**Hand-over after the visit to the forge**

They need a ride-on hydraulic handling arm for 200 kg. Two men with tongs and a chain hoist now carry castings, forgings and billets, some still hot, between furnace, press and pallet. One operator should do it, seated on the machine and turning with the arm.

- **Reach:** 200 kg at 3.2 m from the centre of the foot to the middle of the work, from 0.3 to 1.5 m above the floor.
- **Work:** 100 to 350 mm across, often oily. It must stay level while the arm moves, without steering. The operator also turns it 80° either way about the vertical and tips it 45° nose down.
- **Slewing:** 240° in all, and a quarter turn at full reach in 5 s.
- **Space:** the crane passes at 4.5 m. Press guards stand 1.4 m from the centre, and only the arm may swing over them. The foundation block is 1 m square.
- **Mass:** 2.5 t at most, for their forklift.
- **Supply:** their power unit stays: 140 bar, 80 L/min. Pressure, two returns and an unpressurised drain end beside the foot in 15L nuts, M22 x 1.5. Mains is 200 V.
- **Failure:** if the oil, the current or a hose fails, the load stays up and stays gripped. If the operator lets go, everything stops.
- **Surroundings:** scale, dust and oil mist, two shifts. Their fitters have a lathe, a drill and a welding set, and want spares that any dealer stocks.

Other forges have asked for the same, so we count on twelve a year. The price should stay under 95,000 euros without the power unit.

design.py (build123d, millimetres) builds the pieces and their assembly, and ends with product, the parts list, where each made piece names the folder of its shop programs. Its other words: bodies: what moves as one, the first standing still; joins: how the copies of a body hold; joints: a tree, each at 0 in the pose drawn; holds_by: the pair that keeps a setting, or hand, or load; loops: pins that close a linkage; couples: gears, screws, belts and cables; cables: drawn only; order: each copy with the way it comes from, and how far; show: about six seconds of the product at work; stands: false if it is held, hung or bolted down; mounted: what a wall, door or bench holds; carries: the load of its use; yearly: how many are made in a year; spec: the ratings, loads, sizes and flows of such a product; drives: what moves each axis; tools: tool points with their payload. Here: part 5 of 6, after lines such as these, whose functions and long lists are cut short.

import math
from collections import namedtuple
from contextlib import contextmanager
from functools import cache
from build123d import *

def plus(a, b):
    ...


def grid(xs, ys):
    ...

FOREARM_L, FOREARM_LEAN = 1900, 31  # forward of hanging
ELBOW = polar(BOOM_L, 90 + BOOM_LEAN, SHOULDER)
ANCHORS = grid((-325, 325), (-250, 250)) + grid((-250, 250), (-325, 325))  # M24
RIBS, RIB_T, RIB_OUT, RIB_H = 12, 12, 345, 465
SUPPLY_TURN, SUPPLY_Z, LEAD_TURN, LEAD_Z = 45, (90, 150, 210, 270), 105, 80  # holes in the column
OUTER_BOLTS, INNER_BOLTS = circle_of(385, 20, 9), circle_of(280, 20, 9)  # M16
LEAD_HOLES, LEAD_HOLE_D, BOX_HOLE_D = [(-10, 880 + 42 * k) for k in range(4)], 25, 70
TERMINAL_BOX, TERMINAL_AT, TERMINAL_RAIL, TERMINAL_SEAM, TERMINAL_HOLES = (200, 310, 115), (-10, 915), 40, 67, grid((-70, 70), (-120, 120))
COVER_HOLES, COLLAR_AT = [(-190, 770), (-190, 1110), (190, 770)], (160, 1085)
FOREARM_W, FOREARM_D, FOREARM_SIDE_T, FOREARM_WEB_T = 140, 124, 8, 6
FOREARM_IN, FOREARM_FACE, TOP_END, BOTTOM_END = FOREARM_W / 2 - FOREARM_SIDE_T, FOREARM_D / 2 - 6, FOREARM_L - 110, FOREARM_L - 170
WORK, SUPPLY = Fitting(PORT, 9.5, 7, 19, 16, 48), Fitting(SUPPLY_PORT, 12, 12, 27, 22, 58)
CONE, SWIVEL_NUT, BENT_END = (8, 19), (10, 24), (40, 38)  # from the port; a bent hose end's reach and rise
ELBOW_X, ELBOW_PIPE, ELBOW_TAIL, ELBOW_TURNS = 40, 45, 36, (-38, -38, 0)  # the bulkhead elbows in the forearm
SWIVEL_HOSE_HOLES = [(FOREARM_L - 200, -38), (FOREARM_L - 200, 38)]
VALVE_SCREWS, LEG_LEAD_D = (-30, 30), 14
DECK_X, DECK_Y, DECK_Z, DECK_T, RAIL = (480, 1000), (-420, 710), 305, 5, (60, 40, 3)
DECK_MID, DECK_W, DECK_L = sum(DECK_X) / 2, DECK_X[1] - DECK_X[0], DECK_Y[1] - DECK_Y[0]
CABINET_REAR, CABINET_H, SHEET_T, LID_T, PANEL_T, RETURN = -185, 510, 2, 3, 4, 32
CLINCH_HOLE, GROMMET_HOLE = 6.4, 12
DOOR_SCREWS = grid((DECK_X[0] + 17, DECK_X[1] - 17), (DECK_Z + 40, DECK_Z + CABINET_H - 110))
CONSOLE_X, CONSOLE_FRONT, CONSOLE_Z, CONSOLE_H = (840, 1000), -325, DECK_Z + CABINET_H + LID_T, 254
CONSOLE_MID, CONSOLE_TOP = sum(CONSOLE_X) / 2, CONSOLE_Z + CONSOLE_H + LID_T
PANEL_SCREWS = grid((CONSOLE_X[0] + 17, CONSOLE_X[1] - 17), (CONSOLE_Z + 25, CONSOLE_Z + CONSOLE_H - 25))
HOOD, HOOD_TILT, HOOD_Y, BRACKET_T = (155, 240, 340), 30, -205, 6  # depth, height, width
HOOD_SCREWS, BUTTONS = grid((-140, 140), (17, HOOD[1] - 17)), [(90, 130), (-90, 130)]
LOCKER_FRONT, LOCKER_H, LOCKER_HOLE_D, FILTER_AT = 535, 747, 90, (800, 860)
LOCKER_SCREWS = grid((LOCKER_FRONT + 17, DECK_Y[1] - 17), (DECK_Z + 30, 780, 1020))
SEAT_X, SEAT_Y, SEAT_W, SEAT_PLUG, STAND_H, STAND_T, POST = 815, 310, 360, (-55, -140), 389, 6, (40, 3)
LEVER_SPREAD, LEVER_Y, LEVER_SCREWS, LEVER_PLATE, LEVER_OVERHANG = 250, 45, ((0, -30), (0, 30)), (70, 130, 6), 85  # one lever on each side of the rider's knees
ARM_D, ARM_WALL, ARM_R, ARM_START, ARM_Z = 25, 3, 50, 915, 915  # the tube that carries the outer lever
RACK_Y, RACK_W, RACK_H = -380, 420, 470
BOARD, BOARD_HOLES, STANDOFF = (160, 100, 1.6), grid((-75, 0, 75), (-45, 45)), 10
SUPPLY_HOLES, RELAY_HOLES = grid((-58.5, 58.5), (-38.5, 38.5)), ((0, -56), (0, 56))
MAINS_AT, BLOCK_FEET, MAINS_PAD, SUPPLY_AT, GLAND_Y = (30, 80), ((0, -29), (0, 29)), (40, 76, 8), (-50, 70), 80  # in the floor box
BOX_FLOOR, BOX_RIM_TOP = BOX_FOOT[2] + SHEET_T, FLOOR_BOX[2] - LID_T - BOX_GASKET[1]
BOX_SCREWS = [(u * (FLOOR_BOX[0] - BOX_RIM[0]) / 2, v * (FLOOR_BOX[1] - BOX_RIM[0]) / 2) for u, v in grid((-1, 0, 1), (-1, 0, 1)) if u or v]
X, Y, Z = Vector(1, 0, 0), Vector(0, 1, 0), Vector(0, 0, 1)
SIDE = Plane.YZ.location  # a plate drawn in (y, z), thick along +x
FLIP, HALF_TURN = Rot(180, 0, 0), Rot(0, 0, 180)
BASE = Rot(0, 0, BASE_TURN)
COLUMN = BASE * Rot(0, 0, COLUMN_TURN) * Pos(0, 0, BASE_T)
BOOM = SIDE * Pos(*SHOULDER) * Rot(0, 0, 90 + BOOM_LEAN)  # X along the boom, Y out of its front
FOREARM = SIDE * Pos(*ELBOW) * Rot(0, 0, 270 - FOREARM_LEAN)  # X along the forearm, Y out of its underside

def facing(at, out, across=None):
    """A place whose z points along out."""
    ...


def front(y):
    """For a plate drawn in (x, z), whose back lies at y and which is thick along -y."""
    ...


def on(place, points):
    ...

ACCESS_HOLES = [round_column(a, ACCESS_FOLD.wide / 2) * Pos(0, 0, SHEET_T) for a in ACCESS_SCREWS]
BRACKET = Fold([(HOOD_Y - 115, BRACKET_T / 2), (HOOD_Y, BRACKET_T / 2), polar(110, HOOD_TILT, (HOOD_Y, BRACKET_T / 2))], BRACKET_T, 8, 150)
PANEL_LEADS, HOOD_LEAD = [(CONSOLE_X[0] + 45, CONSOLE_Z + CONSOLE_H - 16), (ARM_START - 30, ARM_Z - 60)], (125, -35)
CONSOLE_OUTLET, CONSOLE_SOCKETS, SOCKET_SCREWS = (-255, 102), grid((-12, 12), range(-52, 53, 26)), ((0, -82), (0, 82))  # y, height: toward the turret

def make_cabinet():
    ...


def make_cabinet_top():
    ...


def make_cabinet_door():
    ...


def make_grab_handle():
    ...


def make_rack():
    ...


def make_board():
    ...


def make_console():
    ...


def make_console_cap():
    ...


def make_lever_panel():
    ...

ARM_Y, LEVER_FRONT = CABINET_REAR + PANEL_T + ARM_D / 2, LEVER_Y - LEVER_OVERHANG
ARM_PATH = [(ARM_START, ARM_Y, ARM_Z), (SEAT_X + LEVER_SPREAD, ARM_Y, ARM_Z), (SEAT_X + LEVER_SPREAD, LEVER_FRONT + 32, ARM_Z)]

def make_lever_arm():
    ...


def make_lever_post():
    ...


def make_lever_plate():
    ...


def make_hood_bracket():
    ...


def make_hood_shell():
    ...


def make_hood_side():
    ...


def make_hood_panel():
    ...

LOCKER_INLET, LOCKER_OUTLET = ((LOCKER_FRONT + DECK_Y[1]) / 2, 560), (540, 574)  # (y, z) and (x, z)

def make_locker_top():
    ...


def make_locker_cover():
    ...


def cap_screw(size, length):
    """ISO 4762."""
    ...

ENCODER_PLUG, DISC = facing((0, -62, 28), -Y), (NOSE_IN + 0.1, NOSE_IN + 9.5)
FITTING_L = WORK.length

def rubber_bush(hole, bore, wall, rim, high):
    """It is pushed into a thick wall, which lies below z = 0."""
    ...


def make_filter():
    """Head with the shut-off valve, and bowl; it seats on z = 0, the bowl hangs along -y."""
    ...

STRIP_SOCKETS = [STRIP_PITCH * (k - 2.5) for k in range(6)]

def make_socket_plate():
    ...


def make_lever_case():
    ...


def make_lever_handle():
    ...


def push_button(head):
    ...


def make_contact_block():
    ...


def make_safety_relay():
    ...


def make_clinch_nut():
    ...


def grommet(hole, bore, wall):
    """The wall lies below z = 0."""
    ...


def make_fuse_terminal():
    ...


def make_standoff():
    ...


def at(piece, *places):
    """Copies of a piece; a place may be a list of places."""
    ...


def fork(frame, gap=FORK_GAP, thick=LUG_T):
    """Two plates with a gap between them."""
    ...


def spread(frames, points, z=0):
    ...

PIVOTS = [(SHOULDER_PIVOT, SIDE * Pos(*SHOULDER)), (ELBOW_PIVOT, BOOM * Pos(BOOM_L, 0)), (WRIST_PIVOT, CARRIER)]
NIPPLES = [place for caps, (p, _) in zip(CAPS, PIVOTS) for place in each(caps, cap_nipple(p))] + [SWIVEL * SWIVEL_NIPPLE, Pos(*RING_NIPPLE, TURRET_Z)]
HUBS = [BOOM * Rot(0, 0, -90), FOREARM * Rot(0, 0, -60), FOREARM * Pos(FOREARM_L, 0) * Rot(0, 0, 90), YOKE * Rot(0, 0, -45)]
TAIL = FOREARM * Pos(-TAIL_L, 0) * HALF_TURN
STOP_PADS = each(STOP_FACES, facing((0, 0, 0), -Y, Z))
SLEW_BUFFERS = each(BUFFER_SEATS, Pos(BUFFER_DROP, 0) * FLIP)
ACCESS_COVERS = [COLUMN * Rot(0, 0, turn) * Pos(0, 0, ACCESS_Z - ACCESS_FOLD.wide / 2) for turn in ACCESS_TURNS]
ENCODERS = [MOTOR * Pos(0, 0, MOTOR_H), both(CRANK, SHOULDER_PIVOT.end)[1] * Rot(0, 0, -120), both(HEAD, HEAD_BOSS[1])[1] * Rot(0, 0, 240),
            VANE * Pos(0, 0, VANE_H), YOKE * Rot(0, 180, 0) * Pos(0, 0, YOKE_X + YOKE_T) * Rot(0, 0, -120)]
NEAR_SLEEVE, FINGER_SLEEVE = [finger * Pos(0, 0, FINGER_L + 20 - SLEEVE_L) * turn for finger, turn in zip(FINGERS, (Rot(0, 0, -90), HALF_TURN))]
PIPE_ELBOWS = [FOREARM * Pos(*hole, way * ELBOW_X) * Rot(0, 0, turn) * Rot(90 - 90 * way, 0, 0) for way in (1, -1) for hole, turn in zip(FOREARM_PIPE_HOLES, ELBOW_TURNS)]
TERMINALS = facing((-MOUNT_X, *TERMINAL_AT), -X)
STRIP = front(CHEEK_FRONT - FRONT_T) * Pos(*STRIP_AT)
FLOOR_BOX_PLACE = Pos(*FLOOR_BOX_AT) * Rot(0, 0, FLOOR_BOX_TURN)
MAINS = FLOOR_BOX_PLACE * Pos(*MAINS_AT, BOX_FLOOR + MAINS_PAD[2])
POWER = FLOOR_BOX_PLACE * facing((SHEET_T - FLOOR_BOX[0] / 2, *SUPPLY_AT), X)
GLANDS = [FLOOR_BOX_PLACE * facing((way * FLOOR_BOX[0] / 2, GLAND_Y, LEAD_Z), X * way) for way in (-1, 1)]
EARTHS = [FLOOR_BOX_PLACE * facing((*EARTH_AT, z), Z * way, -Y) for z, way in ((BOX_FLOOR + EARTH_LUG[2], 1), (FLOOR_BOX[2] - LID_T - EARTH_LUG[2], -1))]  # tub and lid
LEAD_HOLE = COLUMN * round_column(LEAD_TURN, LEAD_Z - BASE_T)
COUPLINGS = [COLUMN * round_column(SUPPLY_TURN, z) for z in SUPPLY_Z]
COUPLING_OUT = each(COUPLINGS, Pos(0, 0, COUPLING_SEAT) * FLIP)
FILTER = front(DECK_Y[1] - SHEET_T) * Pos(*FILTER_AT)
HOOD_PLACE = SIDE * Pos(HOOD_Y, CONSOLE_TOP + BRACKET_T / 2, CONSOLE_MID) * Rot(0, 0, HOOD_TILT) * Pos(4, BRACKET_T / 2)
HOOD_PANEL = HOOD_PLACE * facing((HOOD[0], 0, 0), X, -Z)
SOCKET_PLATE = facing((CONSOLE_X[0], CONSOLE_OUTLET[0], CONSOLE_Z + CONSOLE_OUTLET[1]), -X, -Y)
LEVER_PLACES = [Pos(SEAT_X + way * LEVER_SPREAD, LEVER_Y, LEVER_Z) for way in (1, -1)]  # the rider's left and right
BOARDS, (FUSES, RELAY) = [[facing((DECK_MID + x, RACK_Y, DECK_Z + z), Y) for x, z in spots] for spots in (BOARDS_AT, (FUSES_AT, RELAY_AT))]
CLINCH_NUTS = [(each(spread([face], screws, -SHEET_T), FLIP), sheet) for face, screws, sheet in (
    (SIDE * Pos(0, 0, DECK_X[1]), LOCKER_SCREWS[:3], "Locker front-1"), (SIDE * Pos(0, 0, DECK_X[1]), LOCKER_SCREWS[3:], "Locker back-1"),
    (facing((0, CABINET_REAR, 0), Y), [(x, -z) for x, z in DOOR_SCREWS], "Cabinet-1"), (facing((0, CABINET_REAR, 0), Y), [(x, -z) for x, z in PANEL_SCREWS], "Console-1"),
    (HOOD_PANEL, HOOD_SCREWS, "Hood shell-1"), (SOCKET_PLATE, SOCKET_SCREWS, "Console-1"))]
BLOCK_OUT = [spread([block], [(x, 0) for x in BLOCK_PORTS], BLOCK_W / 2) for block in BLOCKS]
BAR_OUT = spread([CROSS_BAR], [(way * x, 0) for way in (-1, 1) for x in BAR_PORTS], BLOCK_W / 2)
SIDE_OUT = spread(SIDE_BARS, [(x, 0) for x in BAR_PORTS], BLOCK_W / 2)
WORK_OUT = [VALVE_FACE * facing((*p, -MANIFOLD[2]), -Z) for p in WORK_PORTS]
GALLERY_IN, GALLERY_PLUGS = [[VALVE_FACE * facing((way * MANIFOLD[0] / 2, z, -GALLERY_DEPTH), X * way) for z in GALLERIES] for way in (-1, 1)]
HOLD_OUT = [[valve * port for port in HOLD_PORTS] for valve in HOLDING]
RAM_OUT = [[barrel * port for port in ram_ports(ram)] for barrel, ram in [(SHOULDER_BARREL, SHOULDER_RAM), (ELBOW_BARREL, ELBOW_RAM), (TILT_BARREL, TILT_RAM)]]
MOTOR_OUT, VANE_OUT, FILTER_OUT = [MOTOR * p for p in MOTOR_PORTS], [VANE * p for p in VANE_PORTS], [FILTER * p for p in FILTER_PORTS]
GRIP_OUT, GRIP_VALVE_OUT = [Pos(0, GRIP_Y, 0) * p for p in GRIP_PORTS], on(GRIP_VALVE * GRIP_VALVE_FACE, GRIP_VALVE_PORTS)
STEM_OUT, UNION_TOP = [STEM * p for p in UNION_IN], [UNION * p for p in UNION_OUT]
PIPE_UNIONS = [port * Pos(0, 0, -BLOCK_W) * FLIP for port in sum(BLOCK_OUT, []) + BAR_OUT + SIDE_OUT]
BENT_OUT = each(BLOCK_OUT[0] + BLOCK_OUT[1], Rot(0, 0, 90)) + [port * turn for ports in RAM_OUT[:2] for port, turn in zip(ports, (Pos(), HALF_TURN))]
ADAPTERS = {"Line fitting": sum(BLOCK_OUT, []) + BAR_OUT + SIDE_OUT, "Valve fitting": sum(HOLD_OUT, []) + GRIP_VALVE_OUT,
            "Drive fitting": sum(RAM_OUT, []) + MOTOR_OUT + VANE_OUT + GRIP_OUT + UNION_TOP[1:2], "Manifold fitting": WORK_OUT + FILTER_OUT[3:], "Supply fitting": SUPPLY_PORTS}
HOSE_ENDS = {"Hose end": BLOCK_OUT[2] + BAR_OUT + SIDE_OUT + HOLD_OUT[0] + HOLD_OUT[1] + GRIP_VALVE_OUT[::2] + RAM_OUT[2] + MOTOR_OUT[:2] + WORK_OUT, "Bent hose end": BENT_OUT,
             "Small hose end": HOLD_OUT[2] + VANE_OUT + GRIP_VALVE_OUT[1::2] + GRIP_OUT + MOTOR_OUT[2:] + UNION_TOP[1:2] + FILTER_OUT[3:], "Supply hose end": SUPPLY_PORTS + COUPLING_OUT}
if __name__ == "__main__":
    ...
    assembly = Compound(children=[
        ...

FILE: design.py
        Pos(DECK_X[0], LOCKER_INLET[0], DECK_Z + LOCKER_H) * make_locker_top(),  # Locker top-1

        *at(grommet(LOCKER_HOLE_D, 80, SHEET_T), facing((DECK_X[0], *LOCKER_INLET), -X), facing((LOCKER_OUTLET[0], LOCKER_FRONT, LOCKER_OUTLET[1]), -Y)),  # Locker grommet
        SIDE * Pos(0, 0, DECK_X[1]) * make_locker_cover(),  # Locker cover-1
        *at(cap_screw(5, 10), on(SIDE * Pos(0, 0, DECK_X[1] + SHEET_T), LOCKER_SCREWS)),  # Locker screw
        FILTER * make_filter(),  # Filter-1
        *at(cap_screw(8, 16), spread([FILTER * FLIP], [(x, 0) for x in VALVE_SCREWS], SHEET_T)),  # Filter screw

        SIDE * Pos(0, DECK_Z, DECK_MID - RACK_W / 2) * make_rack(),  # Rack-1
        *at(make_standoff(), spread(BOARDS, BOARD_HOLES)),  # Standoff
        BOARDS[0] * Pos(0, 0, STANDOFF) * make_board(),  # Processor board-1
        BOARDS[1] * Pos(0, 0, STANDOFF) * make_board(),  # Valve driver board-1
        *at(cap_screw(3, 6), spread(BOARDS, BOARD_HOLES, STANDOFF + BOARD[2])),  # Board screw
        FUSES * make_fuse_terminal(),  # Supply terminal-1
        RELAY * make_safety_relay(),  # Safety relay-1
        *at(cap_screw(4, 8), spread([RELAY], RELAY_HOLES, 4)),  # Relay screw
        Pos(0, 0, DECK_Z) * make_cabinet(),  # Cabinet-1
        Pos(0, 0, DECK_Z + CABINET_H) * make_cabinet_top(),  # Cabinet top-1
        front(CABINET_REAR + PANEL_T) * make_cabinet_door(),  # Cabinet door-1
        Pos(DECK_X[1] - 45, CABINET_REAR + PANEL_T, DECK_Z + CABINET_H - 92) * make_grab_handle(),  # Grab handle-1
        *at(cap_screw(5, 10), [facing((x, CABINET_REAR + PANEL_T, z), Y) for x, z in DOOR_SCREWS + PANEL_SCREWS], spread([HOOD_PANEL], HOOD_SCREWS, SHEET_T)),  # Panel screw
        SOCKET_PLATE * make_socket_plate(),  # Socket plate-1
        *at(cap_screw(5, 10), spread([SOCKET_PLATE], SOCKET_SCREWS, 3)),  # Socket plate screw
        Pos(0, 0, CONSOLE_Z) * make_console(),  # Console-1
        Pos(0, 0, CONSOLE_Z + CONSOLE_H) * make_console_cap(),  # Console cap-1
        front(CABINET_REAR + PANEL_T) * make_lever_panel(),  # Lever panel-1
        Pos() * make_lever_arm(),  # Lever arm-1
        *at(rubber_bush(ARM_D - 2 * ARM_WALL, 12, 10, ARM_D - 1, 3), facing(ARM_PATH[0], -X), facing(ARM_PATH[-1], Y)),  # Arm bush
        Pos(SEAT_X - LEVER_SPREAD, LEVER_FRONT + POST[0] / 2 + 3, DECK_Z) * Rot(0, -90, 0) * make_lever_post(),  # Lever post-1
        *at(make_lever_plate(), LEVER_PLACES),  # Lever plate
        *at(make_lever_case(), LEVER_PLACES),  # Lever case
        *at(make_lever_handle(), LEVER_PLACES),  # Lever handle
        *at(cap_screw(5, 12), spread(LEVER_PLACES, LEVER_SCREWS, LEVER_PLATE[2])),  # Lever screw
        SIDE * Pos(0, CONSOLE_TOP, CONSOLE_MID - BRACKET.wide / 2) * make_hood_bracket(),  # Hood bracket-1
        HOOD_PLACE * Rot(0, 0, -90) * Pos(0, 0, -HOOD[2] / 2) * make_hood_shell(),  # Hood shell-1
        *at(make_hood_side(), fork(HOOD_PLACE * Rot(0, 0, -90), HOOD[2], SHEET_T)),  # Hood side
        HOOD_PANEL * make_hood_panel(),  # Hood panel-1
        HOOD_PANEL * Pos(*BUTTONS[0], SHEET_T) * push_button(40),  # Stop button-1
        HOOD_PANEL * Pos(*BUTTONS[1], SHEET_T) * push_button(26),  # Start button-1
        *at(make_contact_block(), on(HOOD_PANEL, BUTTONS)),  # Contact block
        *at(make_clinch_nut(), *[nuts for nuts, _ in CLINCH_NUTS]),  # Clinch nut
        HOOD_PLACE * facing((HOOD_LEAD[0], 0, HOOD_LEAD[1]), -Y) * grommet(GROMMET_HOLE, 8, SHEET_T),  # Hood grommet-1
        *at(grommet(GROMMET_HOLE, 8, PANEL_T), [facing((x, CABINET_REAR + PANEL_T, z), Y) for x, z in PANEL_LEADS]),  # Panel grommet
        *at(grommet(30, 24, FOREARM_WEB_T), [FOREARM * facing((along, -FOREARM_FACE, x), -Y) for along, x in SWIVEL_HOSE_HOLES]),  # Hose grommet
    ])


# ================================================================ order of assembly, with bodies and joins
bodies, joins, order, open_groups = {"ground": []}, [], [], []


def copies(text):
    """'Rib-1..3; Column-1' or 'Pin-1,4' as a list of names."""
    found = []
    for item in text.split("; "):
        name, _, numbers = item.rpartition("-")
        for run in numbers.split(","):
            first, _, last = run.partition("..")
            found += [f"{name}-{k}" for k in range(int(first), int(last or first) + 1)]
    return found


def step(names, way, travel, path=None, turn=None):
    moves = {"path": [list(move) for move in path]} if path else {"from": list(way), "travel": travel}
    (open_groups[-1] if open_groups else order).append({"put": names, **moves, **({"turn": turn} if turn else {})})


def join(kind, first, second):
    """Each of the first with each of the second."""
    joins.extend([a, b, kind] for a in copies(first) for b in copies(second))


def put(body, text, way=Z, travel=150, path=None, **joined):
    """One step; body may be one name for each copy, as for the two parts of a bought unit."""
    names = copies(text)
    for name, owner in zip(names, [body] * len(names) if isinstance(body, str) else body):
        bodies.setdefault(owner, []).append(name)
    for kind, others in joined.items():
        join(kind, text, others)
    step(names, way, travel, path)


@contextmanager
def aside(name, way=Z, travel=600, path=None, turn=None):
    """What is put inside is built on the bench, and then comes in as one."""
    open_groups.append([])
    yield
    steps = open_groups.pop()
    (open_groups[-1] if open_groups else order).append({"group": name, "steps": steps})
    step([f"@{name}"], way, travel, path, turn)


def axis(frame, way=Z):
    return (frame * Pos(way)).position - frame.position


def spot(frame, *point):
    return (frame * Pos(*point)).position


def pinned(body, pin_name, clip_name, eye, way, travel=350):
    put(body, pin_name, way, travel, press=eye)
    put(body, clip_name, -way, 6, snap=pin_name)


def plumbed(body, ports, travel=30):
    """Ports that face one way get their adapters, and then the ends of their hoses."""
    for kinds in (ADAPTERS, HOSE_ENDS):
        names = [f"{name}-{k}" for name, places in kinds.items() for k, place in enumerate(places, 1) if place.position in [port.position for port in ports]]
        if names:
            put(body, "; ".join(names), axis(ports[0]), travel)


def unions(body, first, last):
    put(body, f"Pipe union-{first}..{last}", axis(PIPE_UNIONS[first - 1]), 30)


def bushed(bodies_of_eyes, name, bushes):
    """The two eyes of a cylinder."""
    for body, piece, bush_name in zip(bodies_of_eyes, ("cylinder", "piston rod"), copies(bushes)):
        put(body, bush_name, X, 60, press=f"{name} {piece}-1")


def sensor(k, fixed, moving):
    put(moving, f"Encoder coupling-{k}", axis(ENCODERS[k - 1]), 30)
    put([fixed, moving], f"Encoder-{k}; Encoder shaft-{k}", axis(ENCODERS[k - 1]), 40)
    put(fixed, f"Encoder screw-{3 * k - 2}..{3 * k}", axis(ENCODERS[k - 1]), 30)


def covered(k, body):
    put(body, f"Shaft cover-{k}", X, 20)
    put(body, f"Encoder screw-{3 * k + 13}..{3 * k + 15}", X, 30)


def cartridges(n, name, outer, inner, outer_seal=False):
    """On each side the cartridge goes in with its seal. The bearing is pressed on by its inner ring and locked by the nut, and the cap closes it."""
    count = PIVOTS[n][0].count
    for k, way in ((1, X), (2, -X)):
        put(inner, f"{name} sleeve-{k}", way, 200)
        with aside(f"{name} cartridge {k}", way, 200):
            put(outer, f"{name} cartridge-{k}")
            put(outer, f"{name} seal-{k}", way, press=f"{name} cartridge-{k}")
        if k == 2:
            put(outer, f"{name} shim-1", way)
        put([outer, inner], f"{name} outer ring-{k}; {name} inner ring-{k}", way)
        join("press", f"{name} inner ring-{k}", f"{name} shaft-1")
        put(inner, f"{name} nut-{k}", way)
        if k == 2:
            put(outer, f"{name} shim-2", way)
        with aside(f"{name} cap {k}", way, 100):
            put(outer, f"{name} cap-{k}")
            put(outer, f"Grease nipple-{2 * n + k}", axis(NIPPLES[2 * n + k - 1]), 20)
            if outer_seal:
                put(outer, f"{name} outer seal-{k}", way, press=f"{name} cap-{k}")
        put(outer, f"{name} screw-{count * (k - 1) + 1}..{count * k}", way, 70)


def clinched(sets, middle, out):
    """Each nut goes in by the opening that has that middle and faces out."""
    for k in sets:
        nuts, sheet = CLINCH_NUTS[k]
        for n, nut in enumerate(nuts, 1 + sum(len(before) for before, _ in CLINCH_NUTS[:k])):
            put("turret", f"Clinch nut-{n}", path=[axis(nut) * 12, Vector(middle) - spot(nut, 0, 0, 12), out * 400], press=sheet)


def rod(body, tube, eyes, bushes, along):
    put(body, tube)
    for eye, way in zip(copies(eyes), (-along, along)):
        put(body, eye, way, weld=tube)
    for eye, bush_name in zip(copies(eyes), copies(bushes)):
        put(body, bush_name, X, press=eye)


UP_BOOM, BOOM_OUT, DOWN_ARM, ARM_UNDER, HOOD_OUT = axis(BOOM, X), axis(BOOM, Y), axis(FOREARM, X), axis(FOREARM, Y), axis(HOOD_PANEL)

# All welds are MAG. Each frame is bored and painted before anything is fitted; its stress relief after welding is in no piece's steps
# Screws from M8 up are class 10.9; all screws and set screws on the arm and the ring go in with threadlocker.
with aside("pedestal"):
    put("ground", "Base plate-1")
    put("ground", "Column-1", weld="Base plate-1")
    put("ground", f"Rib-1..{RIBS}", travel=600, weld="Base plate-1; Column-1")
    put("ground", "Top flange-1", weld="Column-1")
    put("ground", "Stop post-1", weld="Top flange-1")
    put("ground", "Supply coupling-1..4", path=[axis(COUPLINGS[0]) * -50, (0, 0, 700)])
    put("ground", "Coupling nut-1..4", axis(COUPLINGS[0]), 40)
    plumbed("ground", COUPLING_OUT)
    put("ground", "Lead bush-1", axis(LEAD_HOLE), 30, press="Column-1")
put("ground", f"Anchor-1..{len(ANCHORS)}", travel=80)

with aside("turret"):
    put("turret", "Turret floor-1")
    put("turret", "Cross wall-1", weld="Turret floor-1")
    put("turret", "Near cheek-1", X, weld="Turret floor-1; Cross wall-1")
    with aside("rear beam", Y):
        put("turret", "Rear beam-1")
        put("turret", "Shoulder lug-1,2; Elbow lug-1,2", -Y, weld="Rear beam-1")
    put("turret", "Far cheek-1", -X, weld="Turret floor-1; Cross wall-1; Rear beam-1")
    join("weld", "Rear beam-1", "Near cheek-1")
    put("turret", "Front plate-1", -Y, weld="Turret floor-1; Near cheek-1; Far cheek-1")
    put("turret", "Turret roof-1", travel=400, weld="Near cheek-1; Far cheek-1")
    put("turret", "Tower front-1", travel=350, weld="Turret roof-1; Near cheek-1")
    put("turret", "Tower wall-1", travel=350, weld="Turret roof-1; Tower front-1")
    put("turret", "Tower cap-1", weld="Tower wall-1; Tower front-1; Near cheek-1")
    put("turret", "Tower lug-1,2", travel=300, weld="Tower front-1")
    put("turret", "Ledge-1", X, weld="Near cheek-1")
    put("turret", "Gusset-1,2", X, weld="Near cheek-1; Ledge-1")
    put("turret", "Pinion guard-1", -Z, weld="Turret floor-1")
    put("turret", "Guard floor-1", -Z, weld="Pinion guard-1")
    put("turret", "Buffer seat-1,2", -Z, weld="Turret floor-1")
    for k, place in enumerate(SLEW_BUFFERS, 1):
        put("turret", f"Slew buffer-{k}", axis(place), 40)
    put("turret", "Grease nipple-8", travel=20)
    put("turret", "Lead bush-2..5", X, 30, press="Near cheek-1")
    put("turret", "Box bush-1", X, 30, press="Far cheek-1")
    with aside("side block", X, 150):
        put("turret", "Hose block-2")
        unions("turret", 7, 12)
        plumbed("turret", BLOCK_OUT[1])
    put("turret", "Block screw-3,4", X)
    put("turret", "; ".join(f"Turret pipe {letter}-1" for letter in "ABCDEF"), path=[(0, 0, 16), (300, -300, 0)])
    with aside("front block", travel=150):
        put("turret", "Hose block-1")
        unions("turret", 1, 6)
        plumbed("turret", BLOCK_OUT[0])
    for k, letter in enumerate("ABCDEF"):
        join("crimp", f"Turret pipe {letter}-1", f"Pipe union-{1 + k},{12 - k}")
    put("turret", "Block screw-1,2", -Y)
    put(["ground", "turret"], "Ring gear-1; Ring race-1", path=[(0, 0, -6), (0, -20, 0), (0, 0, -150)])
    put("turret", "Ring race bolt-1..20", -Z)
for k, place in enumerate(on(BASE * FLIP, OUTER_BOLTS), 1):
    put("ground", f"Ring gear bolt-{k}", path=[(0, 0, -60), place.position * 3 - Z * 250])
with aside("rotary union", travel=1100):
    put(["turret", "ground"], "Union housing-1; Union stem-1")
    plumbed("ground", STEM_OUT)
    plumbed("turret", UNION_TOP)
put("turret", "Union screw-1..4", travel=60)
for k, cover in enumerate(ACCESS_COVERS, 1):
    put("ground", f"Access cover-{k}", axis(cover, X), 60)
    for n, hole in enumerate(ACCESS_HOLES, 2 * k - 1):
        put("ground", f"Access cover screw-{n}", axis(cover * hole), 30)

with aside("slew drive", travel=900):
    put(["turret", "pinion"], "Slew motor-1; Slew motor shaft-1")
    put("pinion", "Pinion-1", -Z)
    put("pinion", "Pinion washer-1", -Z)
    put("pinion", "Pinion screw-1", -Z)
    plumbed("turret", MOTOR_OUT[:3])
    plumbed("turret", MOTOR_OUT[3:])
    sensor(1, "turret", "pinion")
put("turret", "Motor screw-1..4", travel=60)
put("turret", "Buffer-1,2", Y, 30)
for k in (1, 2):
    with aside(f"holding valve {k}", Y, 250):
        put("turret", f"Holding valve-{k}")
        plumbed("turret", HOLD_OUT[k - 1][:2])
        plumbed("turret", HOLD_OUT[k - 1][2:])
put("turret", "Holding valve screw-1..4", -X, 40)
put("turret", "Terminal box-1", -X)
put("turret", "Terminal screw-1..4", -X)
put("turret", "Terminal lid-1", -X)
put("turret", "Terminal lid screw-1,2", -X)
put("turret", "Socket strip-1", -Y)
put("turret", "Terminal screw-5,6", -Y)

for name, body, ports, bushes, down in (("Shoulder", "shoulder", RAM_OUT[0], "Large bush-1,2", [(135, 0, 0), (0, 0, -200)]), ("Elbow", "elbow", RAM_OUT[1], "Pin bush-6,7", [(0, 0, -265)])):
    with aside(f"{body} cylinder", path=[(0, -90, 0), *down, (0, 1300, 0)]):
        put([f"{body} barrel", f"{body} piston"], f"{name} cylinder-1; {name} piston rod-1")
        bushed([f"{body} barrel", f"{body} piston"], name, bushes)
        plumbed(f"{body} barrel", ports)
pinned("turret", "Base pin-1", "Large circlip-2", "Shoulder lug-1", X, 110)
pinned("turret", "Fork pin-1", "Circlip-1", "Elbow lug-2", -X)

with aside("boom", UP_BOOM, 900):
    put("boom", "Boom side-2")
    put("boom", "Boom front-1; Boom back-1", X, weld="Boom side-2")
    put("boom", "Boom side-1", X, weld="Boom front-1; Boom back-1")
    put("boom", "Boom hub-1", X, 300, weld="Boom side-1,2")
    put("boom", "Lever boss-1", X, weld="Boom side-1")
    put("boom", "Lever boss-2", -X, weld="Boom side-2")
    put("boom", "Block pad-1,2; Pipe comb-1", BOOM_OUT, weld="Boom front-1")
    for k, way in ((1, BOOM_OUT), (2, -BOOM_OUT)):
        put("boom", f"Stop angle-{k}", way, weld=f"Boom side-1,2; Boom {('front', 'back')[k - 1]}-1")
        put("boom", f"Stop pad-{k}", axis(STOP_PADS[k - 1]), 60)
        put("boom", f"Stop pad screw-{2 * k - 1},{2 * k}", axis(STOP_PADS[k - 1]), 40)
    with aside("boom block", BOOM_OUT, 150):
        put("boom", "Hose block-3")
        unions("boom", 13, 18)
        plumbed("boom", BLOCK_OUT[2])
    put("boom", "Block screw-5,6", BOOM_OUT)
    put("boom", "Boom pipe A-1,2; Boom pipe B-1,2; Boom pipe C-1,2", path=[UP_BOOM * 16, BOOM_OUT * 200])
    put("boom", "Pipe strap-1", BOOM_OUT)
    put("boom", "Strap screw-1,2", BOOM_OUT)
    with aside("cross bar", path=[UP_BOOM * 16, BOOM_OUT * 200]):
        put("boom", "Cross bar-1")
        unions("boom", 19, 24)
        plumbed("boom", BAR_OUT)
    for k, letter in enumerate("ABC"):
        join("crimp", f"Boom pipe {letter}-1", f"Pipe union-{16 + k},{19 + k}")
        join("crimp", f"Boom pipe {letter}-2", f"Pipe union-{15 - k},{22 + k}")
    put("boom", "Block screw-7,8", BOOM_OUT)
pinned("boom", "Lever pin-1", "Large circlip-1", "Lever boss-2", -X, 400)
with aside("crank", travel=700):
    put("crank", "Crank hub-1")
    put("crank", "Crank plate-1", X, weld="Crank hub-1")
    put("crank", "Crank plate-2", -X, weld="Crank hub-1")
    put("crank", "Crank bush-1", -X, press="Crank hub-1")
    put("crank", "Crank bush-2", X, press="Crank hub-1")
pinned("crank", "Fork pin-2", "Circlip-2", "Crank plate-2", -X)
put("boom", "Shoulder shaft-1", X, 600)
put("boom", "Shoulder set screw-1", axis(HUBS[0], X), 40)
cartridges(0, "Shoulder", "turret", "boom")
sensor(2, "turret", "boom")
covered(1, "turret")
put("turret", "Hatch cover-1")
put("turret", "Hatch screw-1..3")
put("turret", "Hose collar-1", press="Turret roof-1")

with aside("forearm", -ARM_UNDER, 700):
    put("forearm", "Forearm side-2")
    put("forearm", "Forearm top-1; Forearm bottom-1", X, weld="Forearm side-2")
    put("forearm", "Forearm side-1", X, weld="Forearm top-1; Forearm bottom-1")
    put("forearm", "Elbow hub-1; Wrist hub-1; Tail boss-1", X, 300, weld="Forearm side-1,2")
    join("weld", "Tail boss-1", "Forearm top-1; Forearm bottom-1")
    put("forearm", "Strike plate-1,2", ARM_UNDER, weld="Forearm bottom-1; Forearm side-1,2")
    for k, way in ((1, X), (2, -X)):
        put("forearm", f"Side bar-{k}", way, 60, weld=f"Forearm side-{k}")
    unions("forearm", 25, 30)
    for k, elbow in enumerate(PIPE_ELBOWS, 1):  # each elbow goes in through the hand hole with its hose; both its nuts are tightened from outside
        pipe = f"Forearm pipe {'ABC'[(k - 1) % 3]}-{(k + 2) // 3}"
        with aside(f"forearm pipe {k}", path=[DOWN_ARM * 15, ARM_UNDER * 150]):
            put("forearm", pipe, crimp=f"Pipe union-{24 + k}")
            put("forearm", f"Pipe nut-{k}", -axis(elbow), 30, crimp=pipe)
        put("forearm", f"Bulkhead nut-{k}", ARM_UNDER, 100)
        put("forearm", f"Pipe elbow-{k}", path=[axis(elbow) * -50, ARM_UNDER * 150])
    put("forearm", "Forearm cover-1", ARM_UNDER, 30)
    put("forearm", "Forearm cover screw-1..4", ARM_UNDER, 30)
    put("forearm", "Forearm grommet-1", ARM_UNDER, 20, snap="Forearm bottom-1")
    plumbed("forearm", SIDE_OUT)
    put("forearm", "Hose grommet-1,2", -ARM_UNDER, 20, snap="Forearm top-1")
put("forearm", "Elbow shaft-1", X, 400)
put("forearm", "Hub set screw-1", axis(HUBS[1], X), 40)
cartridges(1, "Elbow", "boom", "forearm", outer_seal=True)
with aside("rear rod", UP_BOOM, 2000):
    rod("rear rod", "Boom rod-1", "Rod eye-1,2", "Pin bush-1,2", UP_BOOM)
pinned("turret", "Fork pin-4", "Circlip-4", "Tower lug-2", -X, 120)
with aside("near half of the head", X, 400, turn={"at": [0, *ELBOW], "axis": list(X), "angle": 25}):
    put("head", "Near head plate-1")
    put("head", "Head tie-1; Head bridge-1", -X, weld="Near head plate-1")
    put("head", "Head lug-1", -X, weld="Head bridge-1")
    put("head", "Head boss-1; Rod boss-1", X, weld="Near head plate-1")
    put("head", "Head bush-1", X, press="Head boss-1")
with aside("far half of the head", -X, 200):
    put("head", "Far head plate-1")
    put("head", "Head boss-2; Rod boss-2", -X, weld="Far head plate-1")
    put("head", "Head bush-2", -X, press="Head boss-2")
put("head", "Tie washer-1", -X, 30)
put("head", "Tie screw-1", -X, 60)
sensor(3, "head", "forearm")
covered(2, "head")

with aside("drive rod", -BOOM_OUT, 300):
    rod("drive rod", "Boom rod-2", "Rod eye-3; Tail eye-1", "Pin bush-3; Large bush-3", UP_BOOM)
pinned("crank", "Fork pin-3", "Circlip-3", "Crank plate-2", -X)
put("forearm", "Tail pin-1", -X, 300)
put("forearm", "Tail set screw-1", axis(TAIL, X), 40)
put("forearm", "Large circlip-3", X, 6, snap="Tail pin-1")
pinned("head", "Fork pin-5", "Circlip-5", "Head lug-1", -X, 120)

with aside("carrier", DOWN_ARM, 300):
    put("carrier", "Carrier side-2")
    put("carrier", "Carrier floor-1; Carrier roof-1", X, weld="Carrier side-2")
    put("carrier", "Carrier side-1", X, weld="Carrier floor-1; Carrier roof-1")
    put("carrier", "Carrier lug-1,2", weld="Carrier roof-1")
    put("carrier", "Valve post-1", -Y, weld="Carrier side-2")
    put("carrier", "Holding valve-3", -Y)
    put("carrier", "Holding valve screw-5,6", Y, 40)
    plumbed("carrier", HOLD_OUT[2][:2])
put("forearm", "Wrist shaft-1", X, 300)
put("forearm", "Hub set screw-2", axis(HUBS[2], X), 40)
cartridges(2, "Wrist", "carrier", "forearm")
with aside("front rod", -ARM_UNDER, 300):
    rod("front rod", "Forearm rod-1", "Rod eye-4,5", "Pin bush-4,5", DOWN_ARM)
pinned("head", "Head pin-1", "Circlip-7", "Rod boss-2", -X, 400)
pinned("carrier", "Fork pin-6", "Circlip-6", "Carrier lug-2", -X, 200)
plumbed("carrier", HOLD_OUT[2][2:])

with aside("swivel", -Z, 300):
    put("carrier", "Swivel housing-1")
    put(["carrier", "yoke"], "Swivel bearing cup-1; Swivel bearing cone-1", -Z)
    put("carrier", "Swivel seal-1", -Z, press="Swivel housing-1")
    put("yoke", "Spindle-1", -Z, 300, press="Swivel bearing cone-1")
    put(["carrier", "yoke"], "Swivel bearing cup-2; Swivel bearing cone-2")
    join("press", "Swivel bearing cone-2", "Spindle-1")
    join("press", "Swivel bearing cup-1,2", "Swivel housing-1")
    put("yoke", "Spindle nut-1")
    put(["carrier", "yoke"], "Vane housing-1; Vane rotor-1")
    put("carrier", "Vane screw-1..6")
    sensor(4, "carrier", "yoke")
put("carrier", "Swivel screw-1..6", -Z, 60)
put("carrier", "Grease nipple-7", -Y, 60)
plumbed("carrier", VANE_OUT, 60)
with aside("yoke", -Z):
    put("yoke", "Yoke top-1")
    for k, way in ((1, X), (2, -X)):
        put("yoke", f"Yoke cheek-{k}", way, weld="Yoke top-1")
        put("yoke", f"Tilt boss-{k}", way, weld=f"Yoke cheek-{k}")
    for k, way in ((1, X), (2, -X)):
        put("yoke", f"Tilt bush-{k}", -way, 30, press=f"Yoke cheek-{k}")
put("yoke", "Yoke screw-1..6", -Z, 60)

with aside("gripper", path=[(0, -70, -40), (0, 0, -400)]):
    put("gripper", "Rear palm-1")
    put("gripper", "Tilt arm-1,2", Y, weld="Rear palm-1")
    put("gripper", "Tilt hub-1", X, 200, weld="Tilt arm-1,2")
    put("gripper", "Tilt boss-3", X, weld="Tilt arm-1")
    put("gripper", "Tilt boss-4", -X, weld="Tilt arm-2")
    with aside("grip cylinder", -Y):
        put(["gripper", "crosshead"], "Grip cylinder-1; Grip piston rod-1")
        put("crosshead", "Crosshead-1")
        put("crosshead", "Link bush-5,8", -Y, 40, press="Crosshead-1")
        put("crosshead", "Link bush-6,7", Y, 40, press="Crosshead-1")
        plumbed("gripper", GRIP_OUT)
        put("gripper", "Palm dowel-1,2", Y, 30, press="Grip cylinder-1")
        put("gripper", "Palm dowel-3,4", -Y, 30, press="Grip cylinder-1")
        for k, (leg, way) in enumerate((("near leg", -Y), ("far leg", Y)), 1):
            side, first, second = X * (3 - 2 * k), 2 * k - 1, 2 * k
            with aside(f"{leg} links", side, 100):
                put(f"{leg} links", f"Link boss-{k}")
                for n, toward_link in ((first, way), (second, -way)):
                    put(f"{leg} links", f"Grip link-{n}", toward_link, 30, weld=f"Link boss-{k}")
                for n, toward_link in ((first, way), (second, -way)):
                    put(f"{leg} links", f"Link bush-{n}", toward_link, 40, press=f"Link boss-{k}")
            put(f"{leg} links", f"Link pin-{k + 2}", -Y, press=f"Grip link-{first},{second}")
            with aside(leg, side):
                put(leg, f"Leg cheek-{second}")
                put(leg, f"Leg web-{first},{second}", way, weld=f"Leg cheek-{second}")
                put(leg, f"Leg cheek-{first}", way, weld=f"Leg web-{first},{second}")
                put(leg, f"Leg boss-{k}; Finger socket-{k}", way, weld=f"Leg cheek-{first},{second}")
                put(leg, f"Pin bush-{first + 7}", way, press=f"Leg boss-{k}")
                put(leg, f"Pin bush-{second + 7}", -way, press=f"Leg boss-{k}")
            put(leg, f"Link pin-{k}", -Y, press=f"Leg cheek-{first},{second}")
    put("gripper", "Palm screw-1..4", Y, 50)
    put("gripper", "Front palm-1", -Y)
    pinned("gripper", "Leg pin-1", "Circlip-8", "Front palm-1", -Y)
    pinned("gripper", "Leg pin-2", "Circlip-9", "Front palm-1", -Y)
    put("gripper", "Palm screw-5..8", -Y, 50)
    put("gripper", "Grip valve-1", path=[(0, -18, 0), (0, 0, 100)])
    put("gripper", "Grip valve screw-1,2", Y, 40)
    plumbed("gripper", GRIP_VALVE_OUT)
put("gripper", "Tilt shaft-1", X, 250)
put("gripper", "Short set screw-1", axis(HUBS[3], X), 40)
sensor(5, "yoke", "gripper")
covered(3, "yoke")
with aside("tilt cylinder", Y, 300):
    put(["tilt barrel", "tilt piston"], "Tilt cylinder-1; Tilt piston rod-1")
    bushed(["tilt barrel", "tilt piston"], "Tilt", "Small bush-1,2")
    plumbed("tilt barrel", RAM_OUT[2])
pinned("yoke", "Tilt cylinder pin-1", "Small circlip-1", "Tilt boss-2", -X)
pinned("gripper", "Tilt cylinder pin-2", "Small circlip-2", "Tilt boss-4", -X)
for k, leg in enumerate(("near leg", "far leg"), 1):
    put(leg, f"Finger-{k}", -Y)
    put(leg, f"Finger washer-{k}", Y)
    put(leg, f"Finger screw-{k}", Y)
put("far leg", "Finger sleeve-1", -Y, 300)
put("far leg", "Short set screw-2", -X, 40)
put("near leg", "Near finger sleeve-1", -Y, 300)
put("near leg", "Sleeve set screw-1", axis(NEAR_SLEEVE, X), 40)
put("near leg", "Grip sensor-1", -X, 60)
put("far leg", "Grip sensor-2", X, 60)
put("near leg", "Leg grommet-1,2", X, 20, snap="Leg web-2")
put("far leg", "Leg grommet-3,4", -X, 20, snap="Leg web-4")
put("near leg", "Grip amplifier-1", X)
put("near leg", "Amplifier screw-1,2", X)

with aside("deck", X):
    put("turret", "Side rail-1,2")
    put("turret", "End rail-1,2", weld="Side rail-1,2")
    put("turret", "Deck plate-1", weld="Side rail-1,2; End rail-1,2")
    put("turret", "Hanger-1,2", -Z, 900, weld="Side rail-1,2")
    put("turret", "Deck mount-1", -X, weld="Hanger-1,2")
    put("turret", "Cleat-1..4; Seat post-1..4; Rack-1; Lever post-1", weld="Deck plate-1")
    put("turret", "Lever plate-2", weld="Lever post-1")
    put("turret", "Seat plate-1", weld="Seat post-1..4")
    put("turret", "Backrest bar-1", Y, weld="Seat plate-1")
    put("turret", "Deck grommet-1..3", travel=20, snap="Deck plate-1")
put("turret", "Deck bolt-1..6", X, 50)
with aside("valve stack", X):
    put("turret", "Manifold-1")
    put("turret", "Servo valve-1,2; Slew servo valve-1; Swivel servo valve-1; Gripper servo valve-1,2", -Y)
    put("turret", "Servo valve screw-1..24", -Y)
    put("turret", "Gallery plug-1..4", X)
    plumbed("turret", WORK_OUT)
    plumbed("turret", GALLERY_IN)
put("turret", "Manifold screw-1,2")
put("turret", "Cushion-1")
put("turret", "Seat screw-2,4", path=[(0, 0, -25), (0, -150, -10), (600, 0, 0)])
put("turret", "Seat screw-1,3", path=[(0, 0, -25), (0, 200, 0)])
put("turret", "Backrest-1", -Y)
put("turret", "Seat screw-5,6", Y)
with aside("locker", travel=900):
    put("turret", "Locker back-1")
    put("turret", "Locker front-1", -Y, weld="Locker back-1")
    put("turret", "Locker top-1", weld="Locker back-1; Locker front-1")
    clinched((0, 1), (DECK_X[1] - 40, LOCKER_INLET[0], 700), X)
    put("turret", "Locker grommet-1", -X, 10, snap="Locker back-1")
    put("turret", "Locker grommet-2", -Y, 10, snap="Locker front-1")
    with aside("filter", -Z, 700):
        put("turret", "Filter-1")
        plumbed("turret", FILTER_OUT)
    put("turret", "Filter screw-1,2", Y)
put("turret", "Cleat screw-3,4", Y)
put("turret", "Cleat screw-7,8", -Y, 40)
put("turret", "Locker cover-1", X)
put("turret", "Locker screw-1..6", X)

put("turret", "Standoff-1..12", Y)
put("turret", "Processor board-1; Valve driver board-1; Supply terminal-1; Safety relay-1", Y)
put("turret", "Board screw-1..12; Relay screw-1,2; Fuse terminal screw-3,4", Y)
with aside("cabinet"):
    put("turret", "Cabinet-1")
    put("turret", "Cabinet top-1", weld="Cabinet-1")
    put("turret", "Console-1", weld="Cabinet top-1")
    put("turret", "Console cap-1", weld="Console-1")
    put("turret", "Hood bracket-1", weld="Console cap-1")
    put("turret", "Hood shell-1", weld="Hood bracket-1")
    put("turret", "Hood side-1", X, weld="Hood shell-1")
    put("turret", "Hood side-2", -X, weld="Hood shell-1")
    clinched([2], (DECK_MID, CABINET_REAR - 30, 560), Y)
    clinched([3, 5], (CONSOLE_MID, CABINET_REAR - 30, 940), Y)
    clinched([4], spot(HOOD_PANEL, 0, HOOD[1] / 2, -30), HOOD_OUT)
    put("turret", "Hood grommet-1", -axis(HOOD_PLACE, Y), 10, snap="Hood shell-1")
put("turret", "Cleat screw-1,2", -Y)
put("turret", "Socket plate-1", -X)
put("turret", "Socket plate screw-1,2", -X)
with aside("door", path=[(0, 30, 0), (700, 0, 0)]):
    put("turret", "Cabinet door-1")
    put("turret", "Grab handle-1", Y, weld="Cabinet door-1")
put("turret", "Panel screw-1..4; Cleat screw-5,6", Y, 40)
with aside("lever panel", Y, 40):
    put("turret", "Lever panel-1")
    put("turret", "Lever arm-1", Y, weld="Lever panel-1")
    put("turret", "Lever plate-1", weld="Lever arm-1")
    for k, way in ((1, -X), (2, Y)):
        put("turret", f"Arm bush-{k}", way, 15, press="Lever arm-1")
    put("turret", "Panel grommet-1,2", Y, 10, snap="Lever panel-1")
put("turret", "Panel screw-5..8", Y, 40)
for k, hand in enumerate(("left", "right"), 1):
    put(["turret", f"{hand} lever"], f"Lever case-{k}; Lever handle-{k}", -Z, 150)
put("turret", "Lever screw-1..4", travel=40)
with aside("buttons", HOOD_OUT, 150):
    put("turret", "Hood panel-1")
    put("turret", "Stop button-1; Start button-1", HOOD_OUT)
    put("turret", "Contact block-1,2", -HOOD_OUT)
put("turret", "Panel screw-9..12", HOOD_OUT, 40)
with aside("floor box", -X):
    put("ground", "Floor box tub-1")
    put("ground", "Floor box foot-1,2", -Z, weld="Floor box tub-1")
    put("ground", "Terminal pad-1; Earth lug-1", weld="Floor box tub-1")
    for k, way in ((1, -1), (2, 1)):
        put("ground", f"Floor box end-{k}", axis(FLOOR_BOX_PLACE, Y) * way, weld="Floor box tub-1")
    put("ground", "Floor box rim-1", weld="Floor box tub-1; Floor box end-1,2")
    put("ground", "Power supply-1", path=[axis(FLOOR_BOX_PLACE, (25, 15, 0)), (0, 0, 200)])
    put("ground", "Mains terminal-1; Ring terminal-1", travel=200)
    put("ground", "Earth washer-1", travel=200)
    put("ground", "Fuse terminal screw-1,2; Earth screw-1", travel=200)
    put("ground", "Sealing washer-1..4", -axis(POWER), 20)
    put("ground", "Power supply screw-1..4", -axis(POWER), 20)
    for k, gland in enumerate(GLANDS, 1):
        put("ground", f"Cable gland-{k}", axis(gland), 20)
        put("ground", f"Gland nut-{k}", path=[axis(gland) * -45, (0, 0, 120)])
    put("ground", "Floor box gasket-1")
    with aside("floor box lid", travel=200):
        put("ground", "Floor box lid-1")
        put("ground", "Earth lug-2", -Z, 200, weld="Floor box lid-1")
        put("ground", "Ring terminal-2", -Z, 200)
        put("ground", "Earth washer-2", -Z, 200)
        put("ground", "Earth screw-2", -Z, 200)
    put("ground", f"Floor box screw-1..{len(BOX_SCREWS)}")


# ================================================================ hoses and cables
cables = []
BLACK, PALE = "black rubber", "#d8d6cf plastic"


def leaves(port, straight=55, start=FITTING_L):
    """The end of a line at a port, and its first corner."""
    return [spot(port, 0, 0, start), spot(port, 0, 0, start + straight)]


def meets(port, straight=55, start=FITTING_L):
    return leaves(port, straight, start)[::-1]


def bent_port(k):
    """Where a straight hose end would stand, to end as a bent one does."""
    return BENT_OUT[k] * facing((BENT_END[0] - FITTING_L, 0, BENT_END[1]), X)


def lay(d, finish, *way, radius=None):
    """A line along corners, which are rounded; a name in the way is the body that carries the corners after it."""
    corners, body, radius = [], None, radius or 8 * d
    for item in way:
        if isinstance(item, str):
            body = item
        else:
            corners += [(body, Vector(p)) for p in (item if isinstance(item, list) else [item])]
    legs = [b[1] - a[1] for a, b in zip(corners, corners[1:])]
    cuts = [0] + [radius * math.tan(math.radians(a.get_angle(b)) / 2) for a, b in zip(legs, legs[1:])] + [0]
    shares = [min(1, leg.length / max(cuts[k] + cuts[k + 1], 1)) for k, leg in enumerate(legs)]
    cuts = [cut * min(shares[max(k - 1, 0):k + 1]) for k, cut in enumerate(cuts)]
    through = []
    for k, leg in enumerate(legs):
        along = leg.normalized()
        for owner, point in ((corners[k][0], corners[k][1] + along * cuts[k]), (corners[k + 1][0], corners[k + 1][1] - along * cuts[k + 1])):
            if not through or math.dist(through[-1][1], point) > 3:
                through.append([owner, [round(v, 1) for v in point], [round(v, 4) for v in along]])
    cables.append({"d": d, "finish": finish, "through": through})


# Oil, 140 bar, 80 L/min from the separate power unit: up the column and through the rotary union to the filter, on to the manifold, and back by two returns.
# The fourth way takes the slew motor's case drain to the tank. No hose twists with the slew.
for coupling, port, back in zip(COUPLING_OUT, [STEM_OUT[k] for k in (0, 1, 3, 2)], (170, 135, 100, 65)):
    low = spot(coupling, 0, 0, SUPPLY.length + back)
    lay(20, BLACK, "ground", spot(coupling, 0, 0, SUPPLY.length), low, (low.X, low.Y, 400), meets(port, 45, SUPPLY.length))
for port, lane, z, way in zip([UNION_TOP[k] for k in (3, 0, 2)], (170, 140, 110), (1000, 1000, 1045), (
        [(170, 640, 800), (250, 635, 560), (570, 635, 560), meets(FILTER_OUT[1], 122, SUPPLY.length)],
        [(140, 520, 780), (200, 330, 500), meets(GALLERY_IN[0], 174, SUPPLY.length)],
        [(110, 480, 780), (200, 360, 560), (330, 300, 611), meets(GALLERY_IN[2], 124, SUPPLY.length)])):
    x, y, _ = port.position
    lay(20, BLACK, "turret", spot(port, 0, 0, SUPPLY.length), (x, y, z), (lane, y + 90, z), (lane, 400, 1080 - lane), *way)
for outlet, gallery, dx in ((0, 1, -12), (2, 3, 12)):
    x, z = LOCKER_OUTLET[0] + dx, LOCKER_OUTLET[1]
    lay(20, BLACK, "turret", leaves(FILTER_OUT[outlet], 152 - dx, SUPPLY.length), (x, 660, z), (x, 400, z), (x, *tuple(GALLERY_IN[gallery].position)[1:]), spot(GALLERY_IN[gallery], 0, 0, SUPPLY.length))
lay(12, BLACK, "turret", leaves(FILTER_OUT[3], 74), (628, 605, 580), (330, 605, 580), (40, 560, 720), meets(MOTOR_OUT[2], 114))  # releases the slew brake
lay(12, BLACK, "turret", spot(MOTOR_OUT[3], 0, 0, FITTING_L), spot(MOTOR_OUT[3], 0, 0, FITTING_L + 30), (*tuple(UNION_TOP[1].position)[:2], MOTOR_OUT[3].position.Z), spot(UNION_TOP[1], 0, 0, FITTING_L))  # case drain


def from_valve(k):
    """Each work hose leaves under the seat and passes between the hangers."""
    (x, _, z), lane, rise = WORK_OUT[k].position, 414 + 17 * (k % 2), 22 * ((k // 4 + 1) % 3 - 1)
    return [spot(WORK_OUT[k], 0, 0, FITTING_L), (x, lane, z), (x - 110, lane, z + rise)], (lane, z + rise)


for k, port in zip((0, 1), MOTOR_OUT):  # slew
    start, (y, z) = from_valve(k)
    lay(16, BLACK, "turret", start, (300, y, z), (port.position.X, 450, 680), meets(port, 78))
for n, k in enumerate((8, 10, 4, 5, 11, 9)):  # the inner pair swivels, the next grips, the outer tilts
    (start, (y, z)), port = from_valve(k), bent_port(6 + n)
    lay(16, BLACK, "turret", start, (315, y, z), (360, port.position.Y, 640), meets(port, 70))

for n, (k, (dx, dy)) in enumerate(zip((2, 3, 6, 7), ((-11, -11), (11, -11), (-11, 11), (11, 11)))):  # shoulder and elbow, by way of the collar
    (start, (y, z)), port, (x, rear) = from_valve(k), HOLD_OUT[n // 2][2 + n % 2], plus(COLLAR_AT, (dx, dy))
    lay(16, BLACK, "turret", start, (330, y, z), (x, 620 + dy + 2 * dx, 760), (x, 980 + dy, 1100), (x, rear - 25, 1330), (x, rear, 1375), (x, rear, 1640 + 20 * n), meets(port, 114))
for n, (x, across, end) in enumerate(zip((100, 125, 150, 175), (660, 740, 690, 780), map(bent_port, (13, 12, 15, 14)))):  # from the holding valves to the cylinders
    way, low = meets(end, abs(across - spot(end, 0, 0, FITTING_L).Y)), 1140 + 20 * n
    lay(16, BLACK, "turret", leaves(HOLD_OUT[n // 2][n % 2], 58), (x, 494, 1415), (x, 494, low), (x + 10, across, low), (x, across, way[0].Z + 40), ["shoulder barrel", "elbow barrel"][n // 2], way)
for k, high in enumerate(BLOCK_OUT[2]):  # across the shoulder
    x = high.position.X
    lay(16, BLACK, "turret", leaves(bent_port(5 - k), 90), (x + 10, -540, 1330), "boom", (x, -400, 1490), meets(high, 114))
for bar, side in zip(BAR_OUT, SIDE_OUT):  # past the elbow
    x = bar.position.X
    y, z = (-520, 3080) if x > 0 else (-590, 3170)
    lay(16, PALE, "boom", leaves(bar, 34), (x, -490, 2880), (x, y, z), "forearm", (x, y - 125, z), meets(side, 74))


def down_forearm(k, way, x, y):
    """From a pipe's elbow inside the forearm, past the other elbows and into its lane."""
    elbow = PIPE_ELBOWS[k + 3 * (way < 0)]
    start, corner = spot(elbow, ELBOW_TAIL, 0, 0), spot(elbow, (92, 57, 50)[k], 0, 0)
    return [start, corner, corner + axis(FOREARM, X) * 200, spot(FOREARM, 1350, y, x)]


for way, (along, x), port in zip((-1, 1), SWIVEL_HOSE_HOLES, HOLD_OUT[2][2:]):  # the arch to the swivel's valve
    lay(12, PALE, "forearm", down_forearm(0, way, x, -10), spot(FOREARM, along, -10, x), spot(FOREARM, along, -54, x), spot(FOREARM, along, -120, x), (-70 + 10 * way, -1605 + 15 * way, 1890), (-70 + 10 * way, -1660 + 15 * way, 2000),
        "carrier", (-60 + 10 * way, -1790, 1975 + 10 * way), (34 + 10 * way, -1905, 1810), meets(port, 56 + 10 * way))
for port, end, more in zip(HOLD_OUT[2][:2], VANE_OUT, (0, 16)):
    lay(12, PALE, "carrier", leaves(port, 42 + more), (spot(port, 0, 0, 84 + more).X, -1913, 1590 - more), (end.position.X, -1925, 1570 - more), meets(end, 52))
for way, k, port, out in ((-1, 1, GRIP_VALVE_OUT[0], 0), (1, 1, GRIP_VALVE_OUT[2], 0), (-1, 2, RAM_OUT[2][0], 1), (1, 2, RAM_OUT[2][1], 1)):  # behind the wrist
    x, exit_at = way * (14 + 24 * out), FOREARM_L - 125
    loop_way = [(x, -1130, 1150), (x, -1230, 880), "tilt barrel", meets(port, 130)] if out else [(x, -1010, 1080), (x, -1260, 830), "gripper", (x, -1470, 1150), meets(port, 150)]
    lay(16, PALE, "forearm", down_forearm(k, way, x, 20 * out), spot(FOREARM, exit_at - 120, 8 * out, x), spot(FOREARM, exit_at, 8 * out, x), spot(FOREARM, exit_at + 60, 150, x), (x, -1330, 1380), *loop_way, radius=200)
for hose, k in ((cables[-2], -8), (cables[-2], -6), (cables[-3], -4)):  # the dark chafing bands on these loops
    (body, start, way_in), (_, end, way_out) = hose["through"][k:k + 2]
    middle, half = (Vector(start) + Vector(end)) / 2 + (Vector(way_in) - Vector(way_out)) * (math.dist(start, end) / 8), (Vector(end) - Vector(start)).normalized() * 15
    lay(24, BLACK, body, middle - half, middle + half)
for port, end in zip(GRIP_VALVE_OUT[1::2], GRIP_OUT):
    x = end.position.X
    lay(12, BLACK, "gripper", leaves(port, 60), (x, -1612, 1020), (x, -1650, 900), meets(end, 45))

# Electrics. The power unit has its own starter.
# Mains, 200 V 0.5 A, ends in the floor box: gland, terminal with a 2 A fuse, power supply. Tub, lid and supply have an earth wire each.
# 24 V 2 A and earth (3 x 2.5 mm2) go by the column and the socket plate to the supply terminal, which earths the rack and has two 3 A fuses:
# one for the processor board, 0.4 A, one for the safety relay, 0.1 A, and through its contacts the valve driver board, 1.5 A.
# 5 V 0.3 A from the processor board's regulator: five encoders and two levers. The driver board makes its own 12 V; a ribbon joins the two.
# The mains switch is on the power unit's starter, which feeds the floor box.
# Six servo valves (slew, shoulder, swivel, elbow, tilt, grip), 7.5 mA each way from current amplifiers: driver board J3 to J8, one cable each, under the deck.
# Shut-off valve, 24 V 1.1 A: driver board J9. When it drops, the servo valves' pilots bleed the line, the slew brake sets and the holding valves shut.
# Encoders: processor board J2 to J6, by the socket plate; all but the slew's pass the socket strip and the terminal box.
# Encoders and levers give 0.5 to 4.5 V and are pulled down, so that a broken lead reads out of range and stops the arm.
# The grip sensors' amplifier, 24 V, 0 to 10 V for each leg's force: processor board J7.
# Levers: J8 and J9. The shut-off valve's signal runs through their enabling contacts: no oil flows unless the rider grips both.
# Stop button and seat switch lie in both channels of the safety relay, which cuts the driver board's 24 V; the start button resets it.
STRIP_IN = [STRIP * facing((15, z, 20), X) for z in STRIP_SOCKETS]
CONSOLE_OUT = on(SOCKET_PLATE, CONSOLE_SOCKETS)
for k, (socket, end) in enumerate(zip([CONSOLE_OUT[n] for n in (5, 6, 7, 8, 9, 4)], STRIP_IN)):
    y, sag = socket.position.Y, 13 * k
    lay(15, BLACK, "turret", leaves(socket, 110, 24), (520, y + 10 * (k % 2), 828 + sag), (290, -205 + 14 * (k % 2), 828 + sag), (150, -150, 890 + 20 * k), meets(end, 150, 0))
ENCODER_IN = [encoder * ENCODER_PLUG for encoder in ENCODERS]
BOX_IN, SUPPLY_OUT, MAINS_OUT = TERMINALS * Pos(0, 0, TERMINAL_RAIL), on(POWER, [(71, y, 14) for y in (-30, 30)]), on(MAINS, [(x, y, 34) for x, y in grid((-10, 10), (-12, 12))])
for k, (socket, (y, z), way) in enumerate(zip(CONSOLE_OUT, LEAD_HOLES, (
        [(95, -5, 900), (80, 0, 975), (0, 0, 975), "ground", (0, 0, 480), spot(COLUMN * Rot(0, 0, LEAD_TURN), 70, 0, 380), spot(LEAD_HOLE, 0, 0, -90), spot(LEAD_HOLE, 0, 0, 170), meets(GLANDS[1], 40, 27), spot(GLANDS[1], 0, 0, -10)],
        [(70, -92, 900), (-60, -92, 900), (-130, -10, 900), spot(BOX_IN, 0, -15, 0)], [(70, -92, 920), (-60, -92, 920), (-130, 6, 915), spot(BOX_IN, 16, 0, 0)], [(90, -10, 1075), (0, 0, 1075), meets(ENCODER_IN[0], 110, 0)]))):
    lay(14, BLACK, "turret", leaves(socket, 110, 24), (520, -225, 828 + 14 * k), (305 + 14 * k, -175, 835 + 16 * k), (305 + 14 * k, y, z), (170, y, z), *way, radius=60)
lay(10, BLACK, "ground", spot(GLANDS[0], 0, 0, 67) - Z * LEAD_Z, meets(GLANDS[0], 40, 27), spot(GLANDS[0], 0, 0, -10))  # out of a conduit in the floor
lay(5, BLACK, "ground", leaves(GLANDS[0] * FLIP, 50, 10), meets(MAINS_OUT[0], LEAD_Z - BOX_FLOOR - MAINS_PAD[2] - 34, 0))
lay(5, BLACK, "ground", leaves(MAINS_OUT[1], 66, 0), meets(SUPPLY_OUT[1], 45, 0))
lay(5, BLACK, "ground", leaves(SUPPLY_OUT[0], 45, 0), spot(FLOOR_BOX_PLACE, 0, 22, 60), meets(GLANDS[1] * FLIP, 40, 10))
for earth, pole in zip(EARTHS, MAINS_OUT[2:]):
    lay(3, "#7fb800 plastic", "ground", leaves(earth * facing((0, 0, 2), X), 35, 17.8), meets(pole, 25, 0))
lay(18, BLACK, "turret", spot(STRIP, 0, 0, 0), spot(STRIP, 0, 0, -95), spot(BOX_IN, -18, 4, 0))
lay(7, BLACK, "turret", spot(TERMINALS, 0, -35, 60), spot(TERMINALS, 0, -250, 60), meets(ENCODER_IN[1], 80, 0))
